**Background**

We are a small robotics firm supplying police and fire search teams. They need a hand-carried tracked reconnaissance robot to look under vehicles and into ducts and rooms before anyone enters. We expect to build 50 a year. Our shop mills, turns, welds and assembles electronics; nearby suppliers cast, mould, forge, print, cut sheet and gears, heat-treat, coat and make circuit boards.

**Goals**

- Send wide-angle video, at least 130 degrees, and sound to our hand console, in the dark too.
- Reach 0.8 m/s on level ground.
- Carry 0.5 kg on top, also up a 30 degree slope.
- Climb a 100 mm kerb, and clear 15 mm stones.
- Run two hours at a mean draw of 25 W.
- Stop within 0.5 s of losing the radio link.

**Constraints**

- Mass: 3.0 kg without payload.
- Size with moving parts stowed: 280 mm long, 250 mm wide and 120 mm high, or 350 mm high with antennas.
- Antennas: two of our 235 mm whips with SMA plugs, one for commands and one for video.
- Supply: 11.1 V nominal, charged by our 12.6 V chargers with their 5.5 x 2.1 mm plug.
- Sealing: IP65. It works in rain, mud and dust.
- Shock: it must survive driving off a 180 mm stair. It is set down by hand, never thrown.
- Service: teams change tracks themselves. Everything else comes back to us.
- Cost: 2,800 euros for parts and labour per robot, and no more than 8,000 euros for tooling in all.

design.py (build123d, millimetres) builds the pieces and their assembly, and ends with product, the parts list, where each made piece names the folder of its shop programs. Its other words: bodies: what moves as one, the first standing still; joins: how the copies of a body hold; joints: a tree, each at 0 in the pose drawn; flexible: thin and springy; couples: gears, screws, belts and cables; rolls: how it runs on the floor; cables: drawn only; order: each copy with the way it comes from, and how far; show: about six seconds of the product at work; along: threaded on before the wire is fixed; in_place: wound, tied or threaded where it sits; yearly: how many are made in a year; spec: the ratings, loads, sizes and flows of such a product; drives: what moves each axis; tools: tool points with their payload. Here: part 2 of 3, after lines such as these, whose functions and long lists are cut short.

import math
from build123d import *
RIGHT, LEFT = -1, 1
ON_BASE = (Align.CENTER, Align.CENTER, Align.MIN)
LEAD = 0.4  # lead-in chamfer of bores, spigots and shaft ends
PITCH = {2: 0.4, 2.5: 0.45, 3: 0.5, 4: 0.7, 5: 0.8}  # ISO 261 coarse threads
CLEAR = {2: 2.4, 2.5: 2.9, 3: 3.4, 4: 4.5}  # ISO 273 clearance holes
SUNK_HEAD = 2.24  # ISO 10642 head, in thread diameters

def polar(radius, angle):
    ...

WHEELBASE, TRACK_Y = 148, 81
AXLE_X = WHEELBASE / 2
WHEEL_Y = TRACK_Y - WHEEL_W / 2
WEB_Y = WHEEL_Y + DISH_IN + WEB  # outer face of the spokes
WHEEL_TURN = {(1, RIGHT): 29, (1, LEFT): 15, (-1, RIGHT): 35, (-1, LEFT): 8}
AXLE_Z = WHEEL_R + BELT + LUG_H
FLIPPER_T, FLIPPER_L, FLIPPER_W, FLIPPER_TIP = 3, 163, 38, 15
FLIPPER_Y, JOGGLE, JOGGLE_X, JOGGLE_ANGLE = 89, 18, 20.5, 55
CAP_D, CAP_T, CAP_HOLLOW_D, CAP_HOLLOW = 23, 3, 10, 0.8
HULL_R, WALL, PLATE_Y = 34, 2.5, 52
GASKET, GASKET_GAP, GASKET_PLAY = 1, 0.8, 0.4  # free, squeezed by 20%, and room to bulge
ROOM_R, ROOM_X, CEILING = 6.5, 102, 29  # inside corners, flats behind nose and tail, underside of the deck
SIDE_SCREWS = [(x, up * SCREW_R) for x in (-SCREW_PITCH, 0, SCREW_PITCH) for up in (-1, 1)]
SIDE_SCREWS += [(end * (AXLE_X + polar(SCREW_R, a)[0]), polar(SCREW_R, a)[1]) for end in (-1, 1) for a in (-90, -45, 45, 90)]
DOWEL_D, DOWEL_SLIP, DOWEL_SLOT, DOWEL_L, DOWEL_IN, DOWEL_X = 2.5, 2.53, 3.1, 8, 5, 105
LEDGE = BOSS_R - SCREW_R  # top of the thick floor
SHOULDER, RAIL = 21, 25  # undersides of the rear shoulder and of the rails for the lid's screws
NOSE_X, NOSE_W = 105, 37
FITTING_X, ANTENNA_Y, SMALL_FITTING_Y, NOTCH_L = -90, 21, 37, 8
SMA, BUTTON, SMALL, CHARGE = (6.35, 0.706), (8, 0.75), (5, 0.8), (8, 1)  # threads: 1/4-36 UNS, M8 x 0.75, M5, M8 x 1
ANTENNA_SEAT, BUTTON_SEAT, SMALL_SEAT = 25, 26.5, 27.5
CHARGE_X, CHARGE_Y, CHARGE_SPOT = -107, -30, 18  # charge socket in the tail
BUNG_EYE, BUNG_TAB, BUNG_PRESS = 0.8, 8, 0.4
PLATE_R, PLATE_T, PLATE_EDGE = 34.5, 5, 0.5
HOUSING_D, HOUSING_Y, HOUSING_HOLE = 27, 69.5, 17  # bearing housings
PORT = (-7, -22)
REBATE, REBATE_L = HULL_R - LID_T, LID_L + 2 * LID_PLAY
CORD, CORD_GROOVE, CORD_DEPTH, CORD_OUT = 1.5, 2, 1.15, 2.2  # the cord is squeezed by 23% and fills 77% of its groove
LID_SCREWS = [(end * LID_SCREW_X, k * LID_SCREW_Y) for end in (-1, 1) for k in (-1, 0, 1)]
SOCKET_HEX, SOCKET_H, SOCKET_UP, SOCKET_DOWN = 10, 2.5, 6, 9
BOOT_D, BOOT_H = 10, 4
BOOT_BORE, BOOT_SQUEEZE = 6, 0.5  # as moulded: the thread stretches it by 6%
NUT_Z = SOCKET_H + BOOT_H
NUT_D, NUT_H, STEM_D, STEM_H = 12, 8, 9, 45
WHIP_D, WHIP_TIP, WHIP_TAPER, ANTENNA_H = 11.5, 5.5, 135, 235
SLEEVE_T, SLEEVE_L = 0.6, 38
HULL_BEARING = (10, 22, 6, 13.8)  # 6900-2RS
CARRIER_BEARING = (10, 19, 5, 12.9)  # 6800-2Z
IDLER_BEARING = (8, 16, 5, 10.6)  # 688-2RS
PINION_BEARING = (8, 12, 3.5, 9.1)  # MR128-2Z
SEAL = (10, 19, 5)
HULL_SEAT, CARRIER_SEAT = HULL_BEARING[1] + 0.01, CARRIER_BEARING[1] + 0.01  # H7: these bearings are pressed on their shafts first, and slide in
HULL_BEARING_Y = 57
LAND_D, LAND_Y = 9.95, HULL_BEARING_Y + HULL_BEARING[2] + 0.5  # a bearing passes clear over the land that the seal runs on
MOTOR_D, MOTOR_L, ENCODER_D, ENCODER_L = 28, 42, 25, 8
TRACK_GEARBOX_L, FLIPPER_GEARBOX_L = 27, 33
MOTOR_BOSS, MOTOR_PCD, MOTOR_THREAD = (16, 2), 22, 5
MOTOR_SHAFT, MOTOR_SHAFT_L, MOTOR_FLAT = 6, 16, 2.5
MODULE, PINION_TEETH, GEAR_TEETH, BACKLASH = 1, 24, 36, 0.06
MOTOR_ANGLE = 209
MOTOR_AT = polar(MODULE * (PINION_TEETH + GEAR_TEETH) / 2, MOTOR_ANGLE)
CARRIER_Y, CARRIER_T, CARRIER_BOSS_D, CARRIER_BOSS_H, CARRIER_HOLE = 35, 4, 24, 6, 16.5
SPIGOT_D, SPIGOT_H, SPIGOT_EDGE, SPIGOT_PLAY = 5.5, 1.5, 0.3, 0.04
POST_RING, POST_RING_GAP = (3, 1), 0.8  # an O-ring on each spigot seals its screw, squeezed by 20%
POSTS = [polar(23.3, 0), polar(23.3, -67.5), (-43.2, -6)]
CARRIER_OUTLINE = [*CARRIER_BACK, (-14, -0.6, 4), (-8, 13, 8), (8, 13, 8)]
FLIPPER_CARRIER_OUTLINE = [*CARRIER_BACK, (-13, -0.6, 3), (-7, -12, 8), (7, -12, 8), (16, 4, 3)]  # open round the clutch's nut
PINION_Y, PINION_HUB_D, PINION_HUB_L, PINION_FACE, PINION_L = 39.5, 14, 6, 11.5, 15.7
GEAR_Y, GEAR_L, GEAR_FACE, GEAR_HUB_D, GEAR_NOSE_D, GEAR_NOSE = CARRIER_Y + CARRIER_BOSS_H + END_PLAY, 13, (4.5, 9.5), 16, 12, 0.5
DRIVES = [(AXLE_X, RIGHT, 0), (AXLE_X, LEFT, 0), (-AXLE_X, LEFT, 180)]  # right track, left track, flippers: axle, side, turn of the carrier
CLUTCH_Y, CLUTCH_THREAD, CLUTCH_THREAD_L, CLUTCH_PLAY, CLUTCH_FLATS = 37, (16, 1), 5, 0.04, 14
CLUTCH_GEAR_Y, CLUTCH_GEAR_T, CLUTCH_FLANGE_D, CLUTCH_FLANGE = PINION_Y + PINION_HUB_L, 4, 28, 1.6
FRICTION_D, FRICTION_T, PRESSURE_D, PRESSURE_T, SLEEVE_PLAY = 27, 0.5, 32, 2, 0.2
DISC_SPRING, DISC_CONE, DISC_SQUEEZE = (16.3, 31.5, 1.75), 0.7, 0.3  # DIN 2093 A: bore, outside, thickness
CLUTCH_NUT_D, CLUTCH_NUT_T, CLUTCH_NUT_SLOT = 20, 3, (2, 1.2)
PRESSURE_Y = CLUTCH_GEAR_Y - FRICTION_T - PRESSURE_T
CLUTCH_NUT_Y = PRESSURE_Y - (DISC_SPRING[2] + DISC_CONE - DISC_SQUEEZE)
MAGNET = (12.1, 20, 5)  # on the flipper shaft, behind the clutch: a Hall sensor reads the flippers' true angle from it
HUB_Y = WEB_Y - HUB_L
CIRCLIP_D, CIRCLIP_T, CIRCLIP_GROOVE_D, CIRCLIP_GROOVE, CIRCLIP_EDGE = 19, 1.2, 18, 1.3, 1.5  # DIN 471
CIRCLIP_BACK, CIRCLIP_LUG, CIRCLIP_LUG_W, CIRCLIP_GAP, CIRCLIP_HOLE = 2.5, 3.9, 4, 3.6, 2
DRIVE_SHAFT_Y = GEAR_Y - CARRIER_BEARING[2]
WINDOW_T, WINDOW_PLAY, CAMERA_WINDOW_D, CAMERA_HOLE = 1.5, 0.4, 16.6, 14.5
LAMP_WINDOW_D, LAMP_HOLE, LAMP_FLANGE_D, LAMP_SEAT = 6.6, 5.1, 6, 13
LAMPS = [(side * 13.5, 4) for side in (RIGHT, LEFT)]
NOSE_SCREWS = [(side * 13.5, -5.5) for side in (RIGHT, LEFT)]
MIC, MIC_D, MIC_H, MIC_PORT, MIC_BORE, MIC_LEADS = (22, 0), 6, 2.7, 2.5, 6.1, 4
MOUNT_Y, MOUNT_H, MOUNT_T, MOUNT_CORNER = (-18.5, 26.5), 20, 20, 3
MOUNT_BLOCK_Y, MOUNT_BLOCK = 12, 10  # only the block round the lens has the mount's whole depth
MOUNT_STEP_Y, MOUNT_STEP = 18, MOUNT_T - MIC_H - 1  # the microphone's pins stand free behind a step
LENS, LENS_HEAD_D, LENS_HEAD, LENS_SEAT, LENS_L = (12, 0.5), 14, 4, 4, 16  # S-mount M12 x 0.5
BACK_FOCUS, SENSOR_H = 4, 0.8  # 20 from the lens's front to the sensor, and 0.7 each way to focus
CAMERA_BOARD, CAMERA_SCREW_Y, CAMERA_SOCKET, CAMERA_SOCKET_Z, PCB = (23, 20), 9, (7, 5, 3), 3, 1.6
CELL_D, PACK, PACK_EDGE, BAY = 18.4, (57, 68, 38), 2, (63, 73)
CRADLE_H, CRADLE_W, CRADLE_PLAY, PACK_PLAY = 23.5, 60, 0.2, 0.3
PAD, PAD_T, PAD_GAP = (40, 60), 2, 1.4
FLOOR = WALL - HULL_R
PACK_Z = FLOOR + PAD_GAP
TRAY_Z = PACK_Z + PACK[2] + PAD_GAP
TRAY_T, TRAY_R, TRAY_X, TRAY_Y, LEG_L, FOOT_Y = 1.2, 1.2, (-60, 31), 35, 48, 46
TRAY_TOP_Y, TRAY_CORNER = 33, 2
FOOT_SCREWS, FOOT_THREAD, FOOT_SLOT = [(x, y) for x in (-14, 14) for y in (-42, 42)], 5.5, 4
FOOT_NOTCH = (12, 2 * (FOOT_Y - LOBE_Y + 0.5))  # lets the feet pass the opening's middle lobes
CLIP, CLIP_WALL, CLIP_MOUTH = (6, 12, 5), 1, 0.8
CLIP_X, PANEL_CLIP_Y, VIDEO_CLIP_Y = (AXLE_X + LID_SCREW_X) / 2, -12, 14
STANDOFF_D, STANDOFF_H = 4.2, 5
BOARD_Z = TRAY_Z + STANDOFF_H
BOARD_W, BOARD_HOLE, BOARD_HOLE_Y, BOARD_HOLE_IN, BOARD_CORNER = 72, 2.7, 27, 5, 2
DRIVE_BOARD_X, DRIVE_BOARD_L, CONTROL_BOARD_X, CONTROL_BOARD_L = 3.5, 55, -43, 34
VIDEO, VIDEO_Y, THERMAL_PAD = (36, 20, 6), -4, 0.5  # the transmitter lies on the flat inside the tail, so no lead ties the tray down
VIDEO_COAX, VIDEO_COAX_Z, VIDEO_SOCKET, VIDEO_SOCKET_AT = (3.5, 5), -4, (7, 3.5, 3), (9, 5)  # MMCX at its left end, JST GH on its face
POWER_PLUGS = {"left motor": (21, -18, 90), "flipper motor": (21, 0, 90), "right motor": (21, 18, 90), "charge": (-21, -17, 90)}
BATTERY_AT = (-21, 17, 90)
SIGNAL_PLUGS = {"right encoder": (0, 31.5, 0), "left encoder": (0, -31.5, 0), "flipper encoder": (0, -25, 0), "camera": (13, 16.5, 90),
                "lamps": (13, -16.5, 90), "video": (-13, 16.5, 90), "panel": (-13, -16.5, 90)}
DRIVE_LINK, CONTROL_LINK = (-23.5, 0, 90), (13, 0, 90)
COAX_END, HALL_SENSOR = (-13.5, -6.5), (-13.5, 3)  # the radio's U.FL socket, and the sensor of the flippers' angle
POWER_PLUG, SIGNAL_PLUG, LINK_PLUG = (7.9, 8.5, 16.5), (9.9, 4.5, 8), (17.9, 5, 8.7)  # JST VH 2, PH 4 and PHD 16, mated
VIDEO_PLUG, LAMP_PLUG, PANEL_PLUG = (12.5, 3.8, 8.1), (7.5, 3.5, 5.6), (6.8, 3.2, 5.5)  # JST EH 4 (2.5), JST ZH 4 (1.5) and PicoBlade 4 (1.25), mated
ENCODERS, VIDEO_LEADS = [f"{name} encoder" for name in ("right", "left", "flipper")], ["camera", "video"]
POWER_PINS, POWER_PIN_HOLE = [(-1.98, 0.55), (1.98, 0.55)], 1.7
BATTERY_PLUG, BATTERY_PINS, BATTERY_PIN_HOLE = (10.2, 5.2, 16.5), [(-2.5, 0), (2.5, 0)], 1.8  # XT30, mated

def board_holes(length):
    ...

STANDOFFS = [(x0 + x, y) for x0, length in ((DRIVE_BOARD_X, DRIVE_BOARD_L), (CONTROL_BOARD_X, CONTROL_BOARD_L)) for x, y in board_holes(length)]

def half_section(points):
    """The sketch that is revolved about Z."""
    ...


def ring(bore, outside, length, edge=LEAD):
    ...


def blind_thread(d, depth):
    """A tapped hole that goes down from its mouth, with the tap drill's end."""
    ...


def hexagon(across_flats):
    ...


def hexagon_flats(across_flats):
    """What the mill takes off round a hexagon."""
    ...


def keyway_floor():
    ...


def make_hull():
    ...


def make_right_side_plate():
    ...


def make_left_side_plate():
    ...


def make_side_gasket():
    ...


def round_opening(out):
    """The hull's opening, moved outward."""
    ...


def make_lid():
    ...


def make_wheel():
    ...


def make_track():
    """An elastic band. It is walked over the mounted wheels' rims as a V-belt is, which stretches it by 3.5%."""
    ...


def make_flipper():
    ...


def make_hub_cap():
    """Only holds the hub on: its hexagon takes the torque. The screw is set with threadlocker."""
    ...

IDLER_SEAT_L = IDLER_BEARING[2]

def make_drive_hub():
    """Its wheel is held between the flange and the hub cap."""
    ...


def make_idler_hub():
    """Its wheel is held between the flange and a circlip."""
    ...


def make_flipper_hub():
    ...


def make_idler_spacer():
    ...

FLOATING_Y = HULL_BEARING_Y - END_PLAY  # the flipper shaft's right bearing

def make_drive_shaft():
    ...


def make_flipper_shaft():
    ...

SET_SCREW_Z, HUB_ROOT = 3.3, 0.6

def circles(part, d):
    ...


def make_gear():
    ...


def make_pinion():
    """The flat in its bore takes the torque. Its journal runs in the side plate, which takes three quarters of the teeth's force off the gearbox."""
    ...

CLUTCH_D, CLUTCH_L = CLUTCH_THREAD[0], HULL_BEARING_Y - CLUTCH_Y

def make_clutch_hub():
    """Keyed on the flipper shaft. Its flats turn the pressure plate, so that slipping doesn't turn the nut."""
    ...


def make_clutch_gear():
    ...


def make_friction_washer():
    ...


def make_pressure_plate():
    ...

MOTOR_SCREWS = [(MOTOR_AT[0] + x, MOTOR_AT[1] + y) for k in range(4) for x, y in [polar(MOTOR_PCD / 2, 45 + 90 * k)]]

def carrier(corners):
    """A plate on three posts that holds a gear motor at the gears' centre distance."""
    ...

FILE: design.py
def make_motor_carrier():
    """It also holds the inner bearing of a drive shaft."""
    with BuildPart() as plate:
        add(carrier(CARRIER_OUTLINE))
        Cylinder(CARRIER_BOSS_D / 2, CARRIER_BOSS_H, align=ON_BASE)
        with Locations((0, 0, CARRIER_BOSS_H)):
            CounterBoreHole(CARRIER_HOLE / 2, CARRIER_SEAT / 2, CARRIER_BEARING[2])
        chamfer(circles(plate, CARRIER_SEAT)[-1], LEAD)
    return plate.part


def make_flipper_carrier():
    return carrier(FLIPPER_CARRIER_OUTLINE)


# Nose, tray and boards

CAMERA_THREAD, MOUNT_THREAD = 5, 6


def mount_outline():
    with BuildSketch() as outline:
        with Locations((sum(MOUNT_Y) / 2, 0)):
            RectangleRounded(MOUNT_Y[1] - MOUNT_Y[0], MOUNT_H, MOUNT_CORNER)
    return outline.sketch


def mount_step():
    with BuildSketch() as step:
        with Locations((MOUNT_STEP_Y, 0)):
            Rectangle(MOUNT_H, 2 * MOUNT_H, align=(Align.MIN, Align.CENTER))
    return step.sketch


def mount_sides():
    with BuildSketch() as sides:
        with GridLocations(2 * MOUNT_BLOCK_Y + MOUNT_H, 0, 2, 1):
            Rectangle(MOUNT_H, 2 * MOUNT_H)
    return sides.sketch


def make_camera_mount():
    """Z points forward from its back."""
    back = Rot(180, 0, 0)
    with BuildPart() as mount:
        extrude(mount_outline(), MOUNT_T)
        extrude(mount_sides(), MOUNT_BLOCK, mode=Mode.SUBTRACT)
        extrude(mount_step(), MOUNT_STEP, mode=Mode.SUBTRACT)
        with Locations((0, 0, MOUNT_T)):
            CounterBoreHole(LENS[0] / 2, CAMERA_HOLE / 2, LENS_SEAT)
            with Locations(*NOSE_SCREWS):
                add(blind_thread(2.5, MOUNT_THREAD), mode=Mode.SUBTRACT)
            with Locations(MIC):
                CounterBoreHole(MIC_LEADS / 2, MIC_BORE / 2, MIC_H)
        with Locations(*[Pos(*place) * back for place in LAMPS]):
            CounterBoreHole(LAMP_HOLE / 2, LAMP_FLANGE_D / 2, LAMP_SEAT)
        with Locations(*[Pos(side * CAMERA_SCREW_Y, 0) * back for side in (RIGHT, LEFT)]):
            add(blind_thread(2, CAMERA_THREAD), mode=Mode.SUBTRACT)
    return mount.part


def disc(d, thickness):
    with BuildPart() as part:
        Cylinder(d / 2, thickness, align=ON_BASE)
    return part.part


def make_camera_window():
    return disc(CAMERA_WINDOW_D, WINDOW_T)


def make_lamp_window():
    return disc(LAMP_WINDOW_D, WINDOW_T)


TRAY_H = TRAY_Z - LEDGE


def tray_top():
    """The flat top: narrower than the legs stand, so that their bends lie clear of its edges."""
    with BuildSketch() as top:
        with Locations((sum(TRAY_X) / 2, 0)):
            RectangleRounded(TRAY_X[1] - TRAY_X[0], 2 * TRAY_TOP_Y, TRAY_CORNER)
    return top.sketch


def make_board_tray():
    """A bridge that holds the battery down and carries the boards; z = 0 under its top."""
    inner = [(TRAY_TOP_Y - 1, 0), (TRAY_Y, 0), (TRAY_Y, -TRAY_H), (FOOT_Y, -TRAY_H)]
    outer = [(TRAY_TOP_Y - 1, TRAY_T), (TRAY_Y + TRAY_T, TRAY_T), (TRAY_Y + TRAY_T, TRAY_T - TRAY_H), (FOOT_Y, TRAY_T - TRAY_H)]
    with BuildPart() as tray:
        with BuildSketch(Plane.YZ):
            with BuildLine():
                FilletPolyline(*inner, radius=(TRAY_R, TRAY_R + TRAY_T))
                FilletPolyline(*outer, radius=(TRAY_R + TRAY_T, TRAY_R))
                Line(inner[0], outer[0])
                Line(inner[-1], outer[-1])
            make_face()
        extrude(amount=LEG_L / 2, both=True)
        mirror(about=Plane.XZ)
        extrude(tray_top(), TRAY_T)
        with Locations(*[(x, y, TRAY_T) for x, y in STANDOFFS]):
            Hole(STANDOFF_D / 2, TRAY_T)
        with BuildSketch(Plane.XY.offset(-TRAY_H)):  # slots take up the scatter of the bends
            with Locations(*FOOT_SCREWS):
                SlotOverall(FOOT_SLOT, CLEAR[2.5], rotation=90)
            with GridLocations(0, 2 * FOOT_Y, 1, 2):
                RectangleRounded(*FOOT_NOTCH, TRAY_CORNER)
        extrude(amount=TRAY_T, mode=Mode.SUBTRACT)
    return tray.part


def make_battery_cradle():
    """Lines the bay, so that the pack meets no metal edge: its saddles take a knock on the whole round of the end cells."""
    rim = LEDGE - FLOOR - CRADLE_PLAY
    with BuildPart() as cradle:
        with BuildSketch():
            RectangleRounded(*[size - 2 * CRADLE_PLAY for size in BAY], ROOM_R - CRADLE_PLAY)
        extrude(amount=rim)
        with BuildSketch():
            Rectangle(BAY[0] - 2 * CRADLE_PLAY, CRADLE_W)
        extrude(amount=CRADLE_H)
        with BuildSketch(Plane.XZ):
            with Locations((0, PAD_GAP + PACK[2] / 2)):
                RectangleRounded(PACK[0] + 2 * PACK_PLAY, PACK[2] + 2 * PACK_PLAY, CELL_D / 2 + PACK_PLAY)
        extrude(amount=PACK[1] / 2 + PACK_PLAY, both=True, mode=Mode.SUBTRACT)
        chamfer(cradle.edges().group_by(Axis.Z)[-1].filter_by(Axis.Y).sort_by(Axis.X)[1:3], 1)
        with BuildSketch():  # the lower pad lies in this window
            RectangleRounded(*[size + 1 for size in PAD], 3)
        extrude(amount=rim, mode=Mode.SUBTRACT)
    return cradle.part


def make_battery_pad():
    with BuildPart() as pad:
        with BuildSketch():
            RectangleRounded(*PAD, 3)
        extrude(amount=PAD_T)
    return pad.part


def bare_board(length, plugs=()):
    with BuildPart() as board:
        with BuildSketch():
            RectangleRounded(length, BOARD_W, BOARD_CORNER)
            with Locations(*board_holes(length)):
                Circle(BOARD_HOLE / 2, mode=Mode.SUBTRACT)
            for (x, y, turn), pins, hole in plugs:
                with Locations(Location((x, y), turn)), Locations(*pins):
                    Circle(hole / 2, mode=Mode.SUBTRACT)
        extrude(amount=PCB)
    return board.part


def make_drive_board():
    return bare_board(DRIVE_BOARD_L, [(BATTERY_AT, BATTERY_PINS, BATTERY_PIN_HOLE), *[(at, POWER_PINS, POWER_PIN_HOLE) for at in POWER_PLUGS.values()]])


def make_control_board():
    return bare_board(CONTROL_BOARD_L)


# Bought parts

def turned(points):
    with BuildPart() as part:
        revolve(half_section(points), Axis.Z)
    return part.part


def socket_screw(d, length, head, top, key):
    """head: its outline from the axis to the shank; top: the height of its face; key: the hexagon socket."""
    with BuildPart() as screw:
        revolve(half_section([(0, top), *head, (d / 2, -length, 0.12 * d), (0, -length)]), Axis.Z)
        extrude(Pos(0, 0, top) * hexagon(key), -0.44 * d, mode=Mode.SUBTRACT)
    return screw.part


def make_sunk_screw(d, length):  # ISO 10642
    return socket_screw(d, length, [(SUNK_HEAD * d / 2, 0), (d / 2, (1 - SUNK_HEAD) * d / 2)], 0, {2.5: 1.5, 3: 2}[d])


def make_cap_screw(d, length):  # ISO 4762
    head, key = {2: (3.8, 1.5), 2.5: (4.5, 2), 4: (7, 3)}[d]
    return socket_screw(d, length, [(head / 2, d, d / 10), (head / 2, 0), (d / 2, 0)], d, key)


def make_port_screw():  # ISO 7380 M3 x 5
    return socket_screw(3, 5, [(1.3, 1.65), (2.2, 1.1), (2.85, 0.25), (2.85, 0), (1.5, 0)], 1.65, 2)


def make_set_screw():  # ISO 4026 M4 x 4
    return socket_screw(4, 4, [(2, 0)], 0, 2)


def make_port_washer():
    return turned([point[:2] for point in ring(3.2, 7, 0.5)])


def make_dowel():
    return turned([(0, 0), (DOWEL_D / 2, 0, 0.25), (DOWEL_D / 2, DOWEL_L, 0.25), (0, DOWEL_L)])


def make_standoff():
    return turned([point[:2] for point in ring(2.5, STANDOFF_D, STANDOFF_H)])


def make_inner_ring(bore, outside, width, land):
    return turned([(bore / 2, 0, 0.3), (land / 2, 0), (land / 2, width), (bore / 2, width, 0.3)])


def make_outer_ring(bore, outside, width, land):
    return turned([(land / 2 + 0.1, 0), (outside / 2, 0, 0.3), (outside / 2, width, 0.3), (land / 2 + 0.1, width)])


def make_shaft_seal():
    """Its closed back and its dust lip lie on z = 0 and face outward, so that it has no pocket for grit."""
    r, outside, w = LAND_D / 2, SEAL[1] / 2, SEAL[2]
    return turned([(outside, 0, 0.3), (outside, -w, 0.3), (outside - 1.2, -w), (outside - 1.2, -1.4), (r + 1.6, -1.4), (r + 1.6, 0.3 - w),
                   (r + 1, 0.3 - w), (r, 1.3 - w), (r, 1.6 - w), (r + 0.8, -1), (r, -0.3), (r, 0)])


def make_circlip():
    inner, across = CIRCLIP_GROOVE_D / 2, (CIRCLIP_GAP + CIRCLIP_LUG_W) / 2
    down = math.sqrt((inner + CIRCLIP_LUG - CIRCLIP_HOLE) ** 2 - across ** 2)
    with BuildPart() as circlip:
        with BuildSketch() as flat:
            with Locations((0, 0.2 * CIRCLIP_BACK)):  # it thins toward its lugs
                Circle(inner + 0.8 * CIRCLIP_BACK)
            with Locations((-across, -0.6 * inner), (across, -0.6 * inner)):
                Rectangle(CIRCLIP_LUG_W, inner + CIRCLIP_LUG, align=(Align.CENTER, Align.MAX))
            Circle(inner + CIRCLIP_LUG, mode=Mode.INTERSECT)
            Circle(inner, mode=Mode.SUBTRACT)
            Rectangle(CIRCLIP_GAP, inner + 2 * CIRCLIP_LUG, align=(Align.CENTER, Align.MAX), mode=Mode.SUBTRACT)
            fillet(flat.vertices(), 0.15 * CIRCLIP_BACK)
            with Locations((-across, -down), (across, -down)):
                Circle(CIRCLIP_HOLE / 2, mode=Mode.SUBTRACT)
        extrude(amount=CIRCLIP_T)
    return circlip.part


def make_disc_spring():
    """As it is pressed; its outer edge stands on z = 0."""
    bore, outside, thickness = DISC_SPRING
    cone = DISC_CONE - DISC_SQUEEZE
    return turned([(outside / 2, 0), (outside / 2, thickness), (bore / 2, cone + thickness), (bore / 2, cone)])


def make_clutch_nut():
    with BuildPart() as nut:
        revolve(half_section(ring(CLUTCH_D, CLUTCH_NUT_D, CLUTCH_NUT_T, 0.1)), Axis.Z)
        with Locations((0, 0, CLUTCH_NUT_T)), PolarLocations(0, 2, angular_range=180):
            Box(CLUTCH_NUT_D, *CLUTCH_NUT_SLOT, align=(Align.CENTER, Align.CENTER, Align.MAX), mode=Mode.SUBTRACT)
    return nut.part


def make_ring_magnet():
    return turned(ring(*MAGNET, 0.3))


def make_post_ring():
    with BuildPart() as o_ring:
        Torus(sum(POST_RING) / 2, POST_RING[1] / 2)
    return o_ring.part


def make_lid_seal():
    path = round_opening(CORD_OUT).wire()
    with BuildPart() as seal:
        with BuildSketch(Plane(path @ 0, z_dir=path % 0)):
            Circle(CORD / 2)
        sweep(path=path)
    return seal.part


def make_cable_clip():
    """Its adhesive back lies on z = 0, and the leads run along X."""
    length, width, height = CLIP
    with BuildPart() as clip:
        with BuildSketch(Plane.YZ):
            with Locations((0, height / 2)):
                RectangleRounded(width, height, CLIP_WALL)
                RectangleRounded(width - 2 * CLIP_WALL, height - 2 * CLIP_WALL, CLIP_WALL, mode=Mode.SUBTRACT)
            with Locations((width / 2, CLIP_WALL + CLIP_MOUTH)):
                Rectangle(4 * CLIP_WALL, CLIP_MOUTH, mode=Mode.SUBTRACT)
        extrude(amount=length / 2, both=True)
    return clip.part


PARALLEL_KEY_B = 3  # width
PARALLEL_KEY_H = 3  # height
PARALLEL_KEY_L = 10  # length over the round ends
PARALLEL_KEY_CHAMFER = 0.2  # chamfer of the long edges


def make_parallel_key_key():
    with BuildPart() as key:
        with BuildSketch():
            SlotOverall(PARALLEL_KEY_L, PARALLEL_KEY_B)
        extrude(amount=PARALLEL_KEY_H)
        chamfer(key.faces().sort_by(Axis.Z)[0].edges() + key.faces().sort_by(Axis.Z)[-1].edges(), PARALLEL_KEY_CHAMFER)
    return key.part


def make_gearbox(length):
    with BuildPart() as gearbox:
        revolve(half_section([(MOTOR_SHAFT / 2 + 0.05, MOTOR_BOSS[1]), (MOTOR_BOSS[0] / 2, MOTOR_BOSS[1], 0.3), (MOTOR_BOSS[0] / 2, 0), (MOTOR_D / 2, 0, LEAD),
                              (MOTOR_D / 2, -length, LEAD), (0, -length), (0, -MOTOR_THREAD), (MOTOR_SHAFT / 2 + 0.05, -MOTOR_THREAD)]), Axis.Z)
        with PolarLocations(MOTOR_PCD / 2, 4, 45):
            Hole(3 / 2, MOTOR_THREAD)
    return gearbox.part


def make_motor():
    """The can with the encoder's cap and its socket; z = 0 at the gearbox."""
    end = -MOTOR_L - ENCODER_L
    with BuildPart() as motor:
        revolve(half_section([(0, 0), (MOTOR_D / 2 - 0.15, 0), (MOTOR_D / 2 - 0.15, -MOTOR_L, 0.8), (ENCODER_D / 2, -MOTOR_L), (ENCODER_D / 2, end, 0.5), (0, end)]), Axis.Z)
        with Locations((-ENCODER_D / 2, 0, end)):
            Box(2.5, 13, 5, align=(Align.MIN, Align.CENTER, Align.MIN))
    return motor.part


def make_motor_shaft():
    with BuildPart() as shaft:
        revolve(half_section([(0, -MOTOR_THREAD), (MOTOR_SHAFT / 2, -MOTOR_THREAD), (MOTOR_SHAFT / 2, MOTOR_SHAFT_L, LEAD), (0, MOTOR_SHAFT_L)]), Axis.Z)
        with Locations((MOTOR_FLAT, 0, MOTOR_SHAFT_L)):
            Box(1, MOTOR_SHAFT, 12, align=(Align.MIN, Align.CENTER, Align.MAX), mode=Mode.SUBTRACT)
    return shaft.part


def make_antenna_socket():  # SMA bulkhead jack
    with BuildPart() as socket:
        revolve(half_section([(0, -SOCKET_DOWN - 3), (1.5, -SOCKET_DOWN - 3), (1.5, -SOCKET_DOWN), (SMA[0] / 2, -SOCKET_DOWN, LEAD),
                              (SMA[0] / 2, NUT_Z + SOCKET_UP, LEAD), (0, NUT_Z + SOCKET_UP)]), Axis.Z)
        extrude(hexagon(SOCKET_HEX), SOCKET_H)
    return socket.part


def make_antenna_boot():
    """Seals the coupling; the nut squeezes it on the socket's hexagon."""
    return turned(ring(BOOT_BORE, BOOT_D, BOOT_H + BOOT_SQUEEZE))


def make_antenna_stem():
    """The SMA coupling nut and the stem above it; z = 0 at the socket's seat, as for whip and sleeve."""
    top, bore = NUT_Z + NUT_H, NUT_Z + SOCKET_UP + 0.5
    with BuildPart() as stem:
        revolve(half_section([(SMA[0] / 2, NUT_Z), (NUT_D / 2, NUT_Z, 0.8), (NUT_D / 2, top, 0.8), (STEM_D / 2, top), (STEM_D / 2, STEM_H + 4),
                              (0, STEM_H + 4), (0, bore), (SMA[0] / 2, bore)]), Axis.Z)
        extrude(Pos(0, 0, NUT_Z) * hexagon_flats(NUT_D - 1), NUT_H - 2.5, mode=Mode.SUBTRACT)
    return stem.part


def make_antenna_whip():
    r, foot, neck = WHIP_TIP / 2, STEM_H + 4, ANTENNA_H - 7
    with BuildPart() as whip:
        revolve(half_section([(0, foot), (STEM_D / 2, foot), (WHIP_D / 2, foot + 3), (WHIP_D / 2, WHIP_TAPER), (r, neck), (r - 0.3, neck + 0.5),
                              (r, neck + 1), (r, ANTENNA_H), (0, ANTENNA_H)]), Axis.Z)
        fillet(whip.edges().sort_by(Axis.Z)[-1], r - 0.3)
    return whip.part


def make_antenna_sleeve():
    """Heat-shrink tube that seals the joint of stem and whip."""
    inside = [(STEM_D / 2, STEM_H), (STEM_D / 2, STEM_H + 4), (WHIP_D / 2, STEM_H + 7), (WHIP_D / 2, STEM_H + SLEEVE_L)]
    return turned(inside + [(r + SLEEVE_T, z) for r, z in inside[::-1]])


BUTTON_L, BUTTON_TRAVEL, SMALL_L = 16, 1, 7


def make_button_body():
    with BuildPart() as body:
        revolve(half_section([(0, -2.5), (3.05, -2.5), (3.05, 2), (5, 2, 0.6), (5, 0), (BUTTON[0] / 2, 0), (BUTTON[0] / 2, -10), (3.3, -10), (3.3, 3 - BUTTON_L), (0, 3 - BUTTON_L)]), Axis.Z)
        with Locations((-1.5, 0, -BUTTON_L), (1.5, 0, -BUTTON_L)):
            Box(0.5, 2, 3, align=ON_BASE)
    return body.part


def make_button_cap():
    return turned([(0, BUTTON_TRAVEL - 2.5), (3, BUTTON_TRAVEL - 2.5), (3, 3, 0.5), (0, 3)])


def small_fitting(crown):
    with BuildPart() as fitting:
        revolve(half_section([(0, -SMALL_L), (SMALL[0] / 2, -SMALL_L, LEAD), (SMALL[0] / 2, 2), *crown]), Axis.Z)
        extrude(hexagon(7), 2)
    return fitting.part


def make_vent():
    return small_fitting([(3, 2), (3, 3, 0.5), (0, 3)])


def make_status_lamp():
    return small_fitting([(1.5, 2), (1.5, 3.5, 0.9), (0, 3.5)])


def make_charge_socket():  # for a 5.5 x 2.1 plug
    return turned([(0, -13), (3.25, -13), (3.25, -8), (4, -8), (4, 0), (5, 0), (5, 2), (2.8, 2), (2.8, -7), (1, -7), (1, 0.5), (0, 0.5)])


def make_charge_bung():
    """z = 0 under the socket's flange. It is pulled by its tab, and hangs on a strap whose eye the flange clamps."""
    sleeve, head, eye, width = 2.8 + BUNG_PRESS / 2, 5, 6, 4
    under, top = 2, 3.5
    with BuildPart() as bung:
        revolve(half_section([(0, top), (head, top), (head, under), (sleeve, under), (sleeve, -2, 0.6), (1.4, -2), (1.4, 1), (0, 1)]), Axis.Z)
        with BuildSketch(Plane.XY.offset(under)):
            SlotCenterPoint((BUNG_TAB / 2 + head / 2, 0), (BUNG_TAB + head - 3, 0), 6)
        extrude(amount=top - under)
        with BuildSketch(Plane.XZ):
            with Locations((-head, (top - BUNG_EYE) / 2)):
                SlotOverall(8, top + BUNG_EYE)
                SlotOverall(8 - 2 * BUNG_EYE, top - BUNG_EYE, mode=Mode.SUBTRACT)
            split(bisect_by=Plane.YZ.offset(0.6 - head), keep=Keep.BOTTOM)
        extrude(amount=width / 2, both=True)
        revolve(half_section([(CHARGE[0] / 2, -BUNG_EYE), (eye, -BUNG_EYE), (eye, 0), (CHARGE[0] / 2, 0)]), Axis.Z)
    return bung.part


def make_lens():
    return turned([(0, 0), (LENS_HEAD_D / 2, 0, LEAD), (LENS_HEAD_D / 2, -LENS_HEAD), (LENS[0] / 2, -LENS_HEAD), (LENS[0] / 2, -LENS_L), (0, -LENS_L)])


def make_camera():
    """The sensor board; z = 0 on its front. The socket behind it opens upward."""
    with BuildPart() as camera:
        with BuildSketch():
            RectangleRounded(*CAMERA_BOARD, 2)
            with Locations((-CAMERA_SCREW_Y, 0), (CAMERA_SCREW_Y, 0)):
                Circle(2.2 / 2, mode=Mode.SUBTRACT)
        extrude(amount=-PCB)
        Box(7, 7, SENSOR_H, align=ON_BASE)
        with Locations((0, CAMERA_SOCKET_Z, -PCB - CAMERA_SOCKET[2])):
            Box(*CAMERA_SOCKET, align=ON_BASE)
    return camera.part


def make_lamp():  # 5 mm LED
    with BuildPart() as lamp:
        revolve(half_section([(0, 0), (2.9, 0), (2.9, 1), (2.5, 1), (2.5, 8.6), (0, 8.6)]), Axis.Z)
        fillet(lamp.edges().sort_by(Axis.Z)[-1], 2.35)
        with Locations((0, 0, -4)):
            Box(3, 0.5, 4, align=ON_BASE)
    return lamp.part


def make_microphone():
    with BuildPart() as microphone:
        Cylinder(MIC_D / 2, MIC_H, align=ON_BASE)
        with Locations((-1.27, 0, -2), (1.27, 0, -2)):
            Cylinder(0.2, 2, align=ON_BASE)
    return microphone.part


def make_battery():
    """Six 18650 cells, three wide and two high, and their protection board, in shrink film."""
    with BuildPart() as pack:
        with BuildSketch(Plane.XZ):
            with Locations((0, PACK[2] / 2)):
                RectangleRounded(PACK[0], PACK[2], CELL_D / 2)
        extrude(amount=PACK[1] / 2, both=True)
        fillet(pack.edges().filter_by(Plane.XZ), PACK_EDGE)
    return pack.part


def make_video_transmitter():
    """With its adhesive thermal pad, whose face is z = 0."""
    with BuildPart() as unit:
        with BuildSketch():
            Rectangle(VIDEO[0] - 2, VIDEO[1] - 2)
        extrude(amount=THERMAL_PAD)
        with BuildSketch(Plane.XY.offset(THERMAL_PAD)):
            RectangleRounded(*VIDEO[:2], 1.5)
        extrude(amount=VIDEO[2])
        with Locations(Plane((VIDEO[0] / 2, VIDEO_COAX_Z, THERMAL_PAD + VIDEO[2] / 2), z_dir=(1, 0, 0))):
            Cylinder(VIDEO_COAX[0] / 2, VIDEO_COAX[1], align=ON_BASE)
        with Locations((VIDEO_SOCKET_AT[0] - VIDEO_Y, VIDEO_SOCKET_AT[1], THERMAL_PAD + VIDEO[2])):
            Box(*VIDEO_SOCKET, align=ON_BASE)
    return unit.part


def make_plug(length, width, height):
    """A keyed board header with its mated plug."""
    with BuildPart() as plug:
        Box(length, width, 0.7 * height, align=ON_BASE)
        Box(length - 1, width - 1.2, height, align=ON_BASE)
        with Locations((0, width / 2 - 0.6, 0)):
            Box(length / 3, 1.2, 0.9 * height, align=ON_BASE)
    return plug.part


# Places

def on_hull(x=0, y=0, z=0, turn=0):
    return Location((x, y, AXLE_Z + z), turn)


def on_side(side, y, x=0, at=(0, 0), turn=0):
    """Z points outward; the left side is the right one turned half round the robot's length."""
    return Plane((x, side * y, AXLE_Z), x_dir=(1, 0, 0), z_dir=(0, side, 0)).location * Location((*at, 0), turn)


def on_drive(drive, y, at=(0, 0), turn=0):
    x, side, carrier_turn = drive
    return on_side(side, y, x, turn=carrier_turn) * Location((*at, 0), turn)


def shaft_turn(drive):
    """A drive shaft stands as its wheel does; the flippers lie level."""
    x, side, _ = drive
    return WHEEL_TURN[1, side] if x > 0 else 0


def on_shaft(drive, y=0):
    return on_drive(drive, y, turn=shaft_turn(drive))


def on_pinion(drive, y):
    """In mesh with its gear, the set screw outward."""
    ratio = GEAR_TEETH / PINION_TEETH
    return on_drive(drive, y, MOTOR_AT, (MOTOR_ANGLE * (1 + ratio) + 180 / PINION_TEETH - ratio * shaft_turn(drive)) % (360 / PINION_TEETH) + 270)


def on_wheel(end, side, y):
    return on_side(side, y, end * AXLE_X, turn=WHEEL_TURN[end, side])


def on_control_board(plug):
    x, y, turn = SIGNAL_PLUGS[plug]
    return on_hull(CONTROL_BOARD_X + x, y, BOARD_TOP, turn)


def on_nose(x, at=(0, 0)):
    return on_hull() * Plane.YZ.offset(x).location * Pos(*at)


SIDES, TRACK_DRIVES, FLIPPER_DRIVE = (RIGHT, LEFT), DRIVES[:2], DRIVES[2]
AXLE_ENDS = [(end, side) for end in (1, -1) for side in SIDES]  # right front, left front, right rear, left rear
CAP_Y = {1: WEB_Y, -1: FLIPPER_Y + FLIPPER_T}
IDLER_BEARINGS = [(side, y) for side in SIDES for y in (HUB_Y, WEB_Y - IDLER_SEAT_L)]
HULL_BEARINGS = [on_side(side, FLOATING_Y if (end, side) == (-1, RIGHT) else HULL_BEARING_Y, end * AXLE_X) for end, side in AXLE_ENDS]
MOUNT_X, BOARD_TOP, CHARGE_SEAT = ROOM_X - MOUNT_T, BOARD_Z + PCB, CHARGE_X - BUNG_EYE
CLIPS = [Pos(x, y, RAIL) * Rot(180, 0, 0) for x, y in ((CLIP_X, 0), (-CLIP_X, PANEL_CLIP_Y), (-CLIP_X, VIDEO_CLIP_Y))]  # under the rails, then on the tray's legs
CLIPS += [Plane((0, side * (TRAY_Y + TRAY_T), 0), x_dir=(0, 0, 1), z_dir=(0, side, 0)).location for side in SIDES]

if __name__ == "__main__":
    wheel, track, flipper, hub_cap, circlip, friction_washer = make_wheel(), make_track(), make_flipper(), make_hub_cap(), make_circlip(), make_friction_washer()
    side_gasket, battery_pad, lamp_window = make_side_gasket(), make_battery_pad(), make_lamp_window()
    drive_shaft, drive_hub, idler_hub, flipper_hub, idler_spacer = make_drive_shaft(), make_drive_hub(), make_idler_hub(), make_flipper_hub(), make_idler_spacer()
    motor_carrier, gear, pinion, key, seal = make_motor_carrier(), make_gear(), make_pinion(), make_parallel_key_key(), make_shaft_seal()
    track_gearbox, motor, motor_shaft = make_gearbox(TRACK_GEARBOX_L), make_motor(), make_motor_shaft()
    hull_inner, hull_outer = make_inner_ring(*HULL_BEARING), make_outer_ring(*HULL_BEARING)

    carrier_inner, carrier_outer = make_inner_ring(*CARRIER_BEARING), make_outer_ring(*CARRIER_BEARING)
    idler_inner, idler_outer = make_inner_ring(*IDLER_BEARING), make_outer_ring(*IDLER_BEARING)
    pinion_inner, pinion_outer = make_inner_ring(*PINION_BEARING), make_outer_ring(*PINION_BEARING)
    long_screw, nose_screw, lid_screw = make_sunk_screw(2.5, 10), make_sunk_screw(2.5, 8), make_sunk_screw(2.5, 6)
    motor_screw, set_screw = make_sunk_screw(3, 8), make_set_screw()
    hub_screw, board_screw, camera_screw = make_cap_screw(4, 12), make_cap_screw(2.5, 6), make_cap_screw(2, 6)
    socket, boot, stem, whip, sleeve = make_antenna_socket(), make_antenna_boot(), make_antenna_stem(), make_antenna_whip(), make_antenna_sleeve()
    dowel, standoff, lamp, post_ring, clip = make_dowel(), make_standoff(), make_lamp(), make_post_ring(), make_cable_clip()
    power_plug, signal_plug, video_plug, link_plug = make_plug(*POWER_PLUG), make_plug(*SIGNAL_PLUG), make_plug(*VIDEO_PLUG), make_plug(*LINK_PLUG)
    antennas = [on_hull(FITTING_X, side * ANTENNA_Y, ANTENNA_SEAT) for side in SIDES]
    assembly = Compound(children=[
        on_hull() * make_hull(),  # Hull-1
        on_side(RIGHT, PLATE_Y) * make_right_side_plate(),  # Right side plate-1
        on_side(LEFT, PLATE_Y) * make_left_side_plate(),  # Left side plate-1
        *[on_side(RIGHT, -side * (PLATE_Y + GASKET_GAP / 2) - GASKET / 2) * side_gasket for side in SIDES],  # Side gasket
        *[on_side(side, PLATE_Y - DOWEL_IN, x) * dowel for side in SIDES for x in (-DOWEL_X, DOWEL_X)],  # Dowel
        *[on_side(side, PLATE_Y + PLATE_T, at=at) * long_screw for side in SIDES for at in SIDE_SCREWS],  # Side screw
        on_side(RIGHT, PLATE_Y + PLATE_T, at=PORT) * make_port_washer(),  # Port washer-1
        on_side(RIGHT, PLATE_Y + PLATE_T + 0.5, at=PORT) * make_port_screw(),  # Port screw-1
        on_hull(z=REBATE + CORD_DEPTH / 2) * make_lid_seal(),  # Lid seal-1
        on_hull(z=REBATE) * make_lid(),  # Lid-1
        *[on_hull(x, y, HULL_R) * lid_screw for x, y in LID_SCREWS],  # Lid screw
        *[on_wheel(end, side, WHEEL_Y) * wheel for end, side in AXLE_ENDS],  # Wheel
        *[on_side(RIGHT, -side * TRACK_Y) * track for side in SIDES],  # Track
        *[on_side(side, FLIPPER_Y, -AXLE_X) * flipper for side in SIDES],  # Flipper
        *[on_side(side, CAP_Y[end], end * AXLE_X) * hub_cap for end, side in AXLE_ENDS],  # Hub cap
        *[on_side(side, CAP_Y[end] + CAP_T - CAP_HOLLOW, end * AXLE_X) * hub_screw for end, side in AXLE_ENDS],  # Hub screw
        *[on_wheel(1, side, HUB_Y) * drive_hub for side in SIDES],  # Drive hub
        *[on_wheel(-1, side, HUB_Y) * idler_hub for side in SIDES],  # Idler hub
        *[on_wheel(-1, side, WEB_Y) * circlip for side in SIDES],  # Circlip
        *[on_side(side, y, -AXLE_X) * idler_inner for side, y in IDLER_BEARINGS],  # Idler bearing inner ring
        *[on_side(side, y, -AXLE_X) * idler_outer for side, y in IDLER_BEARINGS],  # Idler bearing outer ring
        *[on_side(side, HUB_Y + IDLER_SEAT_L, -AXLE_X) * idler_spacer for side in SIDES],  # Idler spacer
        *[on_side(side, WEB_Y, -AXLE_X) * flipper_hub for side in SIDES],  # Flipper hub
        *[place * hull_inner for place in HULL_BEARINGS],  # Hull bearing inner ring
        *[place * hull_outer for place in HULL_BEARINGS],  # Hull bearing outer ring
        *[on_side(side, HOUSING_Y, end * AXLE_X) * seal for end, side in AXLE_ENDS],  # Shaft seal
        *[on_shaft(drive) * drive_shaft for drive in TRACK_DRIVES],  # Drive shaft
        on_shaft(FLIPPER_DRIVE) * make_flipper_shaft(),  # Flipper shaft-1
        *[on_shaft(drive) * keyway_floor().location * key for drive in DRIVES],  # Key
        *[on_shaft(drive, GEAR_Y) * gear for drive in TRACK_DRIVES],  # Gear
        on_shaft(FLIPPER_DRIVE, CLUTCH_Y) * make_clutch_hub(),  # Clutch hub-1
        on_shaft(FLIPPER_DRIVE, CLUTCH_GEAR_Y) * make_clutch_gear(),  # Clutch gear-1
        *[on_shaft(FLIPPER_DRIVE, CLUTCH_GEAR_Y + z) * friction_washer for z in (CLUTCH_GEAR_T, -FRICTION_T)],  # Friction washer
        on_shaft(FLIPPER_DRIVE, PRESSURE_Y) * make_pressure_plate(),  # Pressure plate-1
        on_shaft(FLIPPER_DRIVE, PRESSURE_Y) * Rot(180, 0, 0) * make_disc_spring(),  # Disc spring-1
        on_shaft(FLIPPER_DRIVE, CLUTCH_NUT_Y) * Rot(180, 0, 0) * make_clutch_nut(),  # Clutch nut-1
        on_shaft(FLIPPER_DRIVE, HALL_SENSOR[1] - MAGNET[2] / 2) * make_ring_magnet(),  # Ring magnet-1
        *[on_drive(drive, CARRIER_Y) * motor_carrier for drive in TRACK_DRIVES],  # Motor carrier
        on_drive(FLIPPER_DRIVE, CARRIER_Y) * make_flipper_carrier(),  # Flipper carrier-1
        *[on_drive(drive, PLATE_Y + PLATE_T, at) * long_screw for drive in DRIVES for at in POSTS],  # Carrier screw
        *[on_drive(drive, PLATE_Y + SPIGOT_H + POST_RING_GAP / 2, at) * post_ring for drive in DRIVES for at in POSTS],  # Post O-ring
        *[on_drive(drive, PLATE_Y, MOTOR_AT) * pinion_inner for drive in DRIVES],  # Pinion bearing inner ring
        *[on_drive(drive, PLATE_Y, MOTOR_AT) * pinion_outer for drive in DRIVES],  # Pinion bearing outer ring
        *[on_drive(drive, DRIVE_SHAFT_Y) * carrier_inner for drive in TRACK_DRIVES],  # Carrier bearing inner ring
        *[on_drive(drive, DRIVE_SHAFT_Y) * carrier_outer for drive in TRACK_DRIVES],  # Carrier bearing outer ring
        *[on_drive(drive, CARRIER_Y, MOTOR_AT) * track_gearbox for drive in TRACK_DRIVES],  # Track gearbox
        *[on_drive(drive, CARRIER_Y - TRACK_GEARBOX_L, MOTOR_AT) * motor for drive in TRACK_DRIVES],  # Track motor
        *[on_pinion(drive, CARRIER_Y) * motor_shaft for drive in TRACK_DRIVES],  # Track motor shaft
        on_drive(FLIPPER_DRIVE, CARRIER_Y, MOTOR_AT) * make_gearbox(FLIPPER_GEARBOX_L),  # Flipper gearbox-1
        on_drive(FLIPPER_DRIVE, CARRIER_Y - FLIPPER_GEARBOX_L, MOTOR_AT) * motor,  # Flipper motor-1
        on_pinion(FLIPPER_DRIVE, CARRIER_Y) * motor_shaft,  # Flipper motor shaft-1
        *[on_drive(drive, CARRIER_Y + CARRIER_T, at) * motor_screw for drive in DRIVES for at in MOTOR_SCREWS],  # Motor screw
        *[on_pinion(drive, PINION_Y) * pinion for drive in DRIVES],  # Pinion
        *[on_pinion(drive, PINION_Y + SET_SCREW_Z) * Pos(MOTOR_FLAT + 4, 0) * Rot(0, 90, 0) * set_screw for drive in DRIVES],  # Set screw
        *[place * socket for place in antennas],  # Antenna socket
        *[place * Pos(0, 0, SOCKET_H - BOOT_SQUEEZE / 2) * boot for place in antennas],  # Antenna boot
        *[place * stem for place in antennas],  # Antenna stem
        *[place * whip for place in antennas],  # Antenna whip
        antennas[0] * sleeve,  # Command antenna sleeve-1
        antennas[1] * sleeve,  # Video antenna sleeve-1
        on_hull(FITTING_X, 0, BUTTON_SEAT) * make_button_body(),  # Button body-1
        on_hull(FITTING_X, 0, BUTTON_SEAT) * make_button_cap(),  # Button cap-1
        on_hull(FITTING_X, -SMALL_FITTING_Y, SMALL_SEAT) * make_status_lamp(),  # Status lamp-1
        on_hull(FITTING_X, SMALL_FITTING_Y, SMALL_SEAT) * make_vent(),  # Vent-1
        on_hull(CHARGE_SEAT, CHARGE_Y) * Rot(0, -90, 0) * make_charge_socket(),  # Charge socket-1
        on_hull(CHARGE_SEAT, CHARGE_Y) * Rot(0, -90, 0) * make_charge_bung(),  # Charge bung-1
        on_nose(NOSE_X - WINDOW_T) * make_camera_window(),  # Camera window-1
        *[on_nose(NOSE_X - WINDOW_T, at) * lamp_window for at in LAMPS],  # Lamp window
        on_nose(MOUNT_X) * make_camera_mount(),  # Camera mount-1
        *[on_nose(NOSE_X, at) * nose_screw for at in NOSE_SCREWS],  # Nose screw
        on_nose(MOUNT_X + SENSOR_H + BACK_FOCUS + LENS_L) * make_lens(),  # Lens-1
        on_nose(MOUNT_X) * make_camera(),  # Camera-1
        *[on_nose(MOUNT_X - PCB, (side * CAMERA_SCREW_Y, 0)) * Rot(180, 0, 0) * camera_screw for side in SIDES],  # Camera screw
        *[on_nose(MOUNT_X + LAMP_SEAT - 1, at) * Rot(0, 0, 90) * lamp for at in LAMPS],  # Infrared lamp
        on_nose(ROOM_X - MIC_H, MIC) * make_microphone(),  # Microphone-1
        *[on_hull(z=z) * battery_pad for z in (FLOOR, TRAY_Z - PAD_T)],  # Battery pad
        on_hull(z=FLOOR) * make_battery_cradle(),  # Battery cradle-1
        on_hull(z=PACK_Z) * make_battery(),  # Battery-1
        on_hull(z=TRAY_Z) * make_board_tray(),  # Board tray-1
        *[on_hull(x, y, LEDGE + TRAY_T) * board_screw for x, y in FOOT_SCREWS],  # Tray screw
        *[on_hull(x, y, TRAY_Z) * standoff for x, y in STANDOFFS],  # Standoff
        on_hull(-ROOM_X, VIDEO_Y) * Plane.YZ.location * make_video_transmitter(),  # Video transmitter-1
        *[on_hull() * place * clip for place in CLIPS],  # Cable clip
        on_hull(DRIVE_BOARD_X, 0, BOARD_Z) * make_drive_board(),  # Drive board-1
        on_hull(CONTROL_BOARD_X, 0, BOARD_Z) * make_control_board(),  # Control board-1
        *[on_hull(x, y, BOARD_TOP) * board_screw for x, y in STANDOFFS],  # Board screw
        *[on_hull(DRIVE_BOARD_X + x, y, BOARD_TOP, turn) * power_plug for x, y, turn in POWER_PLUGS.values()],  # Power plug
        on_hull(DRIVE_BOARD_X + BATTERY_AT[0], BATTERY_AT[1], BOARD_TOP, BATTERY_AT[2]) * make_plug(*BATTERY_PLUG),  # Battery plug-1
        *[on_control_board(name) * signal_plug for name in ENCODERS],  # Signal plug
        *[on_control_board(name) * video_plug for name in VIDEO_LEADS],  # Video plug
        on_control_board("lamps") * make_plug(*LAMP_PLUG),  # Lamp plug-1
        on_control_board("panel") * make_plug(*PANEL_PLUG),  # Panel plug-1
        *[on_hull(x0 + x, y, BOARD_TOP, turn) * link_plug for x0, (x, y, turn) in ((DRIVE_BOARD_X, DRIVE_LINK), (CONTROL_BOARD_X, CONTROL_LINK))],  # Link plug
    ])


def copies(piece, *numbers):
    return [f"{piece}-{n}" for n in numbers]


def rings(bearing, *numbers):
    return copies(f"{bearing} inner ring", *numbers) + copies(f"{bearing} outer ring", *numbers)


def made(folder, material, finish, **more):
    return {"folder": folder, "material": material, "finish": finish, **more}


def bought(name, material, finish, grams, *threads):
    return {"bought": name, "material": material, "finish": finish, "grams": grams, **({"threads": list(threads)} if threads else {})}


def thread(male, size, start, end, at=(0, 0)):
    return {"male": male, "d": size[0], "pitch": size[1], "from": [*at, start], "to": [*at, end]}


def put(names, way, travel=30):
    return {"put": [names] if isinstance(names, str) else names, "from": way, "travel": travel}


def hinge(name, body, x, y, z=0, way=1):
    return {"name": name, "type": "hinge", "on": "hull", "moves": body, "at": [x, y, AXLE_Z + z], "axis": [0, way, 0]}


def cable(d, colour, first_way, *points, last_way=(0, 0, -1)):
    """A lead inside the hull; heights from the axles."""
    at = [Vector(x, y, AXLE_Z + z) for x, y, z in points]
    ways = [Vector(first_way), *[((b - a).normalized() + (c - b).normalized()).normalized() for a, b, c in zip(at, at[1:], at[2:])], Vector(last_way)]
    return {"d": d, "finish": f"{colour} plastic", "through": [["hull", list(point), list(way)] for point, way in zip(at, ways)]}


def power_end(name, along=0):
    x, y, _ = {**POWER_PLUGS, "battery": BATTERY_AT}[name]
    return DRIVE_BOARD_X + x, y + along, BOARD_TOP + POWER_PLUG[2]


def signal_end(name, along=0):
    x, y, _ = SIGNAL_PLUGS[name]
    plug = {"camera": VIDEO_PLUG, "video": VIDEO_PLUG, "lamps": LAMP_PLUG, "panel": PANEL_PLUG}.get(name, SIGNAL_PLUG)
    return CONTROL_BOARD_X + x, y + along, BOARD_TOP + plug[2]


UP, DOWN, FORE, AFT = (0, 0, 1), (0, 0, -1), (1, 0, 0), (-1, 0, 0)
SOCKET_X, MOTOR_Z = AXLE_X + MOTOR_AT[0] - ENCODER_D / 2, -MOTOR_AT[1]
TRACK_SOCKET_Y, FLIPPER_SOCKET_Y = [length + MOTOR_L + ENCODER_L - 2.5 - CARRIER_Y for length in (TRACK_GEARBOX_L, FLIPPER_GEARBOX_L)]
LINK_TOP, COAX_START = BOARD_TOP + LINK_PLUG[2], ANTENNA_SEAT - SOCKET_DOWN - 3
CLIP_Y, CLIP_Z = TRAY_Y + TRAY_T + CLIP[2] / 2, RAIL - CLIP[2] / 2


def through_rail_clip(end, y):
    """Two points either side of the clip under the front or the rear rail, toward the robot's middle."""
    return [(end * (CLIP_X + way * (CLIP[0] / 2 + 0.5)), y, CLIP_Z) for way in (1, -1)]


def from_rear_clip(y, name, along=0):
    """Through the rear rail's clip, and in a bow down into a signal plug."""
    end = signal_end(name, along)
    bow = [(-64.6, 23.6), (-63, 26.5), (-60, 28), (-57.2, 26.9)]
    return [*through_rail_clip(-1, y), *[(x, y + (end[1] - y) * share, z) for (x, z), share in zip(bow, (0.1, 0.4, 0.7, 0.95))], end]


def through_leg_clip(side, x):
    return [(x, side * CLIP_Y, way * (CLIP[0] / 2 + 1)) for way in (-1, 1)]


def drive_unit(name, n, side, plate, motor_copies):
    """A carrier with its gear motor and pinion, built aside."""
    outward, inward = (0, side, 0), (0, -side, 0)
    return {"group": name, "steps": [
        {"put": [plate]}, put(motor_copies, inward), put(copies("Motor screw", *range(4 * n - 3, 4 * n + 1)), outward), put(f"Pinion-{n}", outward),
        put(f"Set screw-{n}", list(on_pinion(DRIVES[n - 1], 0).x_axis.direction), 12)]}


def cross_shaft_steps():
    """The clutch is built and set on the bench. The bearings are pressed on last, by their inner rings."""
    outward, inward = (0, LEFT, 0), (0, RIGHT, 0)
    stack = ("Friction washer-1", "Clutch gear-1", "Friction washer-2", "Pressure plate-1", "Disc spring-1", "Clutch nut-1")
    return [{"group": "clutch", "steps": [{"put": ["Clutch hub-1"]}, *[put(part, inward, 20) for part in stack]]},
            {"group": "cross shaft", "steps": [{"put": ["Flipper shaft-1"]}, put("Ring magnet-1", inward, 105), put("Key-3", AFT, 8), put("@clutch", outward, 60),
                                               put(rings("Hull bearing", 3), inward, 40), put(rings("Hull bearing", 4), outward, 40)]}]


def side_steps(n, side):
    """A side plate with its shafts and drives, built aside and slid into the hull. The shafts bring their bearings, and the seals follow from outside."""
    name, outward, inward = ("right", "left")[n - 1], (0, side, 0), (0, -side, 0)
    groups = [{"group": f"{name} shaft", "steps": [{"put": [f"Drive shaft-{n}"]}, put(rings("Hull bearing", n), outward), put(f"Key-{n}", list(on_shaft(DRIVES[n - 1]).x_axis.direction), 8),
                                                   put(f"Gear-{n}", inward), put(rings("Carrier bearing", n), inward)]},
              drive_unit(f"{name} drive unit", n, side, f"Motor carrier-{n}", [f"Track gearbox-{n}", f"Track motor-{n}", f"Track motor shaft-{n}"])]
    steps = [{"put": [f"{name.capitalize()} side plate-1"]}, put(rings("Pinion bearing", n), inward), put(copies("Post O-ring", *range(3 * n - 2, 3 * n + 1)), inward),
             put(f"@{name} shaft", inward, 40), put(f"@{name} drive unit", inward), put(copies("Carrier screw", *range(3 * n - 2, 3 * n + 1)), outward)]
    if side == LEFT:
        groups += [*cross_shaft_steps(), drive_unit("flipper drive unit", 3, side, "Flipper carrier-1", ["Flipper gearbox-1", "Flipper motor-1", "Flipper motor shaft-1"])]
        steps += [put(rings("Pinion bearing", 3), inward), put(copies("Post O-ring", 7, 8, 9), inward), put("@cross shaft", inward, 45),
                  put("@flipper drive unit", inward, 150), put(copies("Carrier screw", 7, 8, 9), outward)]
    count = len(SIDE_SCREWS)
    return [*groups, {"group": f"{name} side", "steps": steps}, put(copies("Dowel", 2 * n - 1, 2 * n), outward), put(f"Side gasket-{n}", outward),
            put(f"@{name} side", outward, 160), put(copies("Side screw", *range(count * (n - 1) + 1, count * n + 1)), outward), put(copies("Shaft seal", n, n + 2), outward)]


def running_gear_steps(n, side):
    name, outward, inward = ("right", "left")[n - 1], (0, side, 0), (0, -side, 0)
    return [{"group": f"{name} drive wheel", "steps": [{"put": [f"Wheel-{n}"]}, put(f"Drive hub-{n}", inward)]},
            {"group": f"{name} idler wheel", "steps": [{"put": [f"Wheel-{n + 2}"]}, put(f"Idler hub-{n}", inward), put(f"Circlip-{n}", outward), put(rings("Idler bearing", 2 * n - 1), inward),
                                                      put(f"Idler spacer-{n}", outward), put(rings("Idler bearing", 2 * n), outward)]},
            put(f"@{name} drive wheel", outward, 40), put(f"Hub cap-{n}", outward), put(f"Hub screw-{n}", outward), put(f"@{name} idler wheel", outward, 40),
            {"put": [f"Track-{n}"], "in_place": "wound"},
            put(f"Flipper hub-{n}", outward), put(f"Flipper-{n}", outward), put(f"Hub cap-{n + 2}", outward), put(f"Hub screw-{n + 2}", outward)]


ALUMINIUM, STAINLESS, SHAFT_STEEL, OLIVE, CREAM = "aluminium 6061-T6", "stainless steel 303", "stainless steel 420", "#5d6b47 paint", "#e6d5b8 plastic"
# Units of the precision class, with an ironless rotor (31 mN m at 6100 rpm) and hardened planets; the plain 28 mm kind gives too little
TRACK_MOTOR = "precision planetary gear motor 28 mm, ironless rotor, 12 V 20 W, 19:1, 320 rpm, 0.5 N m, encoder"
FLIPPER_MOTOR = "precision planetary gear motor 28 mm, ironless rotor, 12 V 20 W, 139:1, 44 rpm, 2.5 N m, encoder"
SMALL_BEARING = "miniature ball bearing MR128-2Z, 8 x 12 x 3.5"
DRIVE_BOARD_PLUGS = [*copies("Power plug", 1, 2, 3, 4), "Battery plug-1", "Link plug-1"]
CONTROL_BOARD_PLUGS = [*copies("Signal plug", 1, 2, 3), *copies("Video plug", 1, 2), "Lamp plug-1", "Panel plug-1", "Link plug-2"]
ANTENNA, BUTTON_NAME = "whip antenna 235 mm with SMA plug", "sealed push button switch 8 mm, latching, 36 V 0.5 A, IP67"
GEARBOX_THREADS = [thread(False, (3, PITCH[3]), 0, -MOTOR_THREAD, polar(MOTOR_PCD / 2, 45 + 90 * k)) for k in range(4)]

product = {
    "name": "Small tracked reconnaissance robot",
    "yearly": 50,
    "pieces": {
        "Hull": made("hull", ALUMINIUM, OLIVE),
        "Right side plate": made("right_side_plate", ALUMINIUM, OLIVE),
        "Left side plate": made("left_side_plate", ALUMINIUM, OLIVE),
        "Lid": made("lid", ALUMINIUM, OLIVE),
        "Side gasket": made("side_gasket", "rubber EPDM", "black rubber"),
        "Wheel": made("wheel", "PA6", CREAM),
        "Track": made("track", "rubber NR", "#5a5448 rubber"),
        "Flipper": made("flipper", ALUMINIUM, "grey anodised aluminium"),
        "Hub cap": made("hub_cap", STAINLESS, "stainless steel"),
        "Drive hub": made("drive_hub", "aluminium 7075-T6", "aluminium"),
        "Idler hub": made("idler_hub", "aluminium 7075-T6", "aluminium"),
        "Flipper hub": made("flipper_hub", SHAFT_STEEL, "stainless steel"),
        "Idler spacer": made("idler_spacer", STAINLESS, "stainless steel"),
        "Drive shaft": made("drive_shaft", SHAFT_STEEL, "stainless steel"),
        "Flipper shaft": made("flipper_shaft", SHAFT_STEEL, "stainless steel"),
        "Gear": made("gear", "alloy steel 42CrMo4", "blackened steel"),
        "Pinion": made("pinion", "alloy steel 42CrMo4", "blackened steel"),
        "Clutch hub": made("clutch_hub", SHAFT_STEEL, "stainless steel"),
        "Clutch gear": made("clutch_gear", "alloy steel 42CrMo4", "blackened steel"),
        "Pressure plate": made("pressure_plate", SHAFT_STEEL, "stainless steel"),
        "Friction washer": made("friction_washer", "phosphor bronze", "bronze"),
        "Motor carrier": made("motor_carrier", ALUMINIUM, "aluminium"),
        "Flipper carrier": made("flipper_carrier", ALUMINIUM, "aluminium"),
        "Camera mount": made("camera_mount", ALUMINIUM, "black anodised aluminium"),
        "Camera window": made("camera_window", "PC", "clear"),
        "Lamp window": made("lamp_window", "PC", "clear"),
        "Board tray": made("board_tray", "aluminium 5052-H32", "aluminium"),
        "Battery cradle": made("battery_cradle", "PA12", "white plastic"),
        "Battery pad": made("battery_pad", "foam", "black foam"),
        "Drive board": made("drive_board", "FR4", "green"),
        "Control board": made("control_board", "FR4", "green"),
        # Every screw is set with medium threadlocker, as the robot shakes.
        "Side screw": {"bought": "ISO10642 M2.5x10", "finish": "stainless steel"},
        "Carrier screw": {"bought": "ISO10642 M2.5x10", "finish": "stainless steel"},
        "Lid screw": {"bought": "ISO10642 M2.5x6", "finish": "stainless steel"},
        "Nose screw": {"bought": "ISO10642 M2.5x8", "finish": "stainless steel"},
        "Motor screw": {"bought": "ISO10642 M3x8"},
        "Hub screw": {"bought": "ISO4762 M4x12", "finish": "stainless steel"},
        "Tray screw": {"bought": "ISO4762 M2.5x6"},
        "Board screw": {"bought": "ISO4762 M2.5x6"},
        "Camera screw": {"bought": "ISO4762 M2x6"},
        "Set screw": {"bought": "ISO4026 M4x4"},
        "Port screw": {"bought": "ISO7380 M3x5", "finish": "stainless steel"},
        "Port washer": {"bought": "NYLON M3", "finish": "black plastic"},
        "Dowel": {"bought": "ISO2338 2.5x8"},
        "Standoff": {"bought": "STANDOFF M2.5x5"},
        "Hull bearing inner ring": {"bought": "BEARING 6900"},
        "Hull bearing outer ring": {"bought": "BEARING 6900"},
        "Carrier bearing inner ring": {"bought": "BEARING 6800"},
        "Carrier bearing outer ring": {"bought": "BEARING 6800"},
        "Idler bearing inner ring": {"bought": "BEARING 688"},
        "Idler bearing outer ring": {"bought": "BEARING 688"},
        "Pinion bearing inner ring": bought(SMALL_BEARING, "bearing steel 100Cr6", "steel", 0.4),
        "Pinion bearing outer ring": bought(SMALL_BEARING, "bearing steel 100Cr6", "steel", 0.7),
        "Shaft seal": bought("rotary shaft seal 10 x 19 x 5, type AS with dust lip, nbr, stainless spring", "rubber", "black rubber", 2),
        "Circlip": {**bought("shaft circlip DIN 471 19 x 1.2, groove 18 x 1.3, stainless", "stainless spring steel 301", "stainless steel", 1.2), "flexible": True},
        "Disc spring": bought("disc spring DIN 2093 A, 31.5 x 16.3 x 1.75, 3870 N", "spring steel 51CrV4", "blackened steel", 7.8),
        "Clutch nut": bought("slotted round nut M16x1, 20 wide, 3 thick, steel", "steel C45", "steel", 2.7, thread(False, CLUTCH_THREAD, 0, CLUTCH_NUT_T)),
        "Ring magnet": bought("ring magnet 20 x 12.1 x 5, magnetised across, neodymium", "neodymium magnet", "nickel", 7.4),
        "Post O-ring": {"bought": "ORING 3x1"},
        "Lid seal": bought("EPDM sealing cord, 1.5 round, spliced to a loop of 437", "rubber EPDM", "black rubber", 0.9),
        "Charge bung": bought("rubber sealing bung for a 5.5 mm DC socket, with pull tab, strap and eye", "rubber", "black rubber", 0.5),
        "Cable clip": bought("self-adhesive nylon cable clip 12 x 6 x 5", "PA6", "white plastic", 0.2),
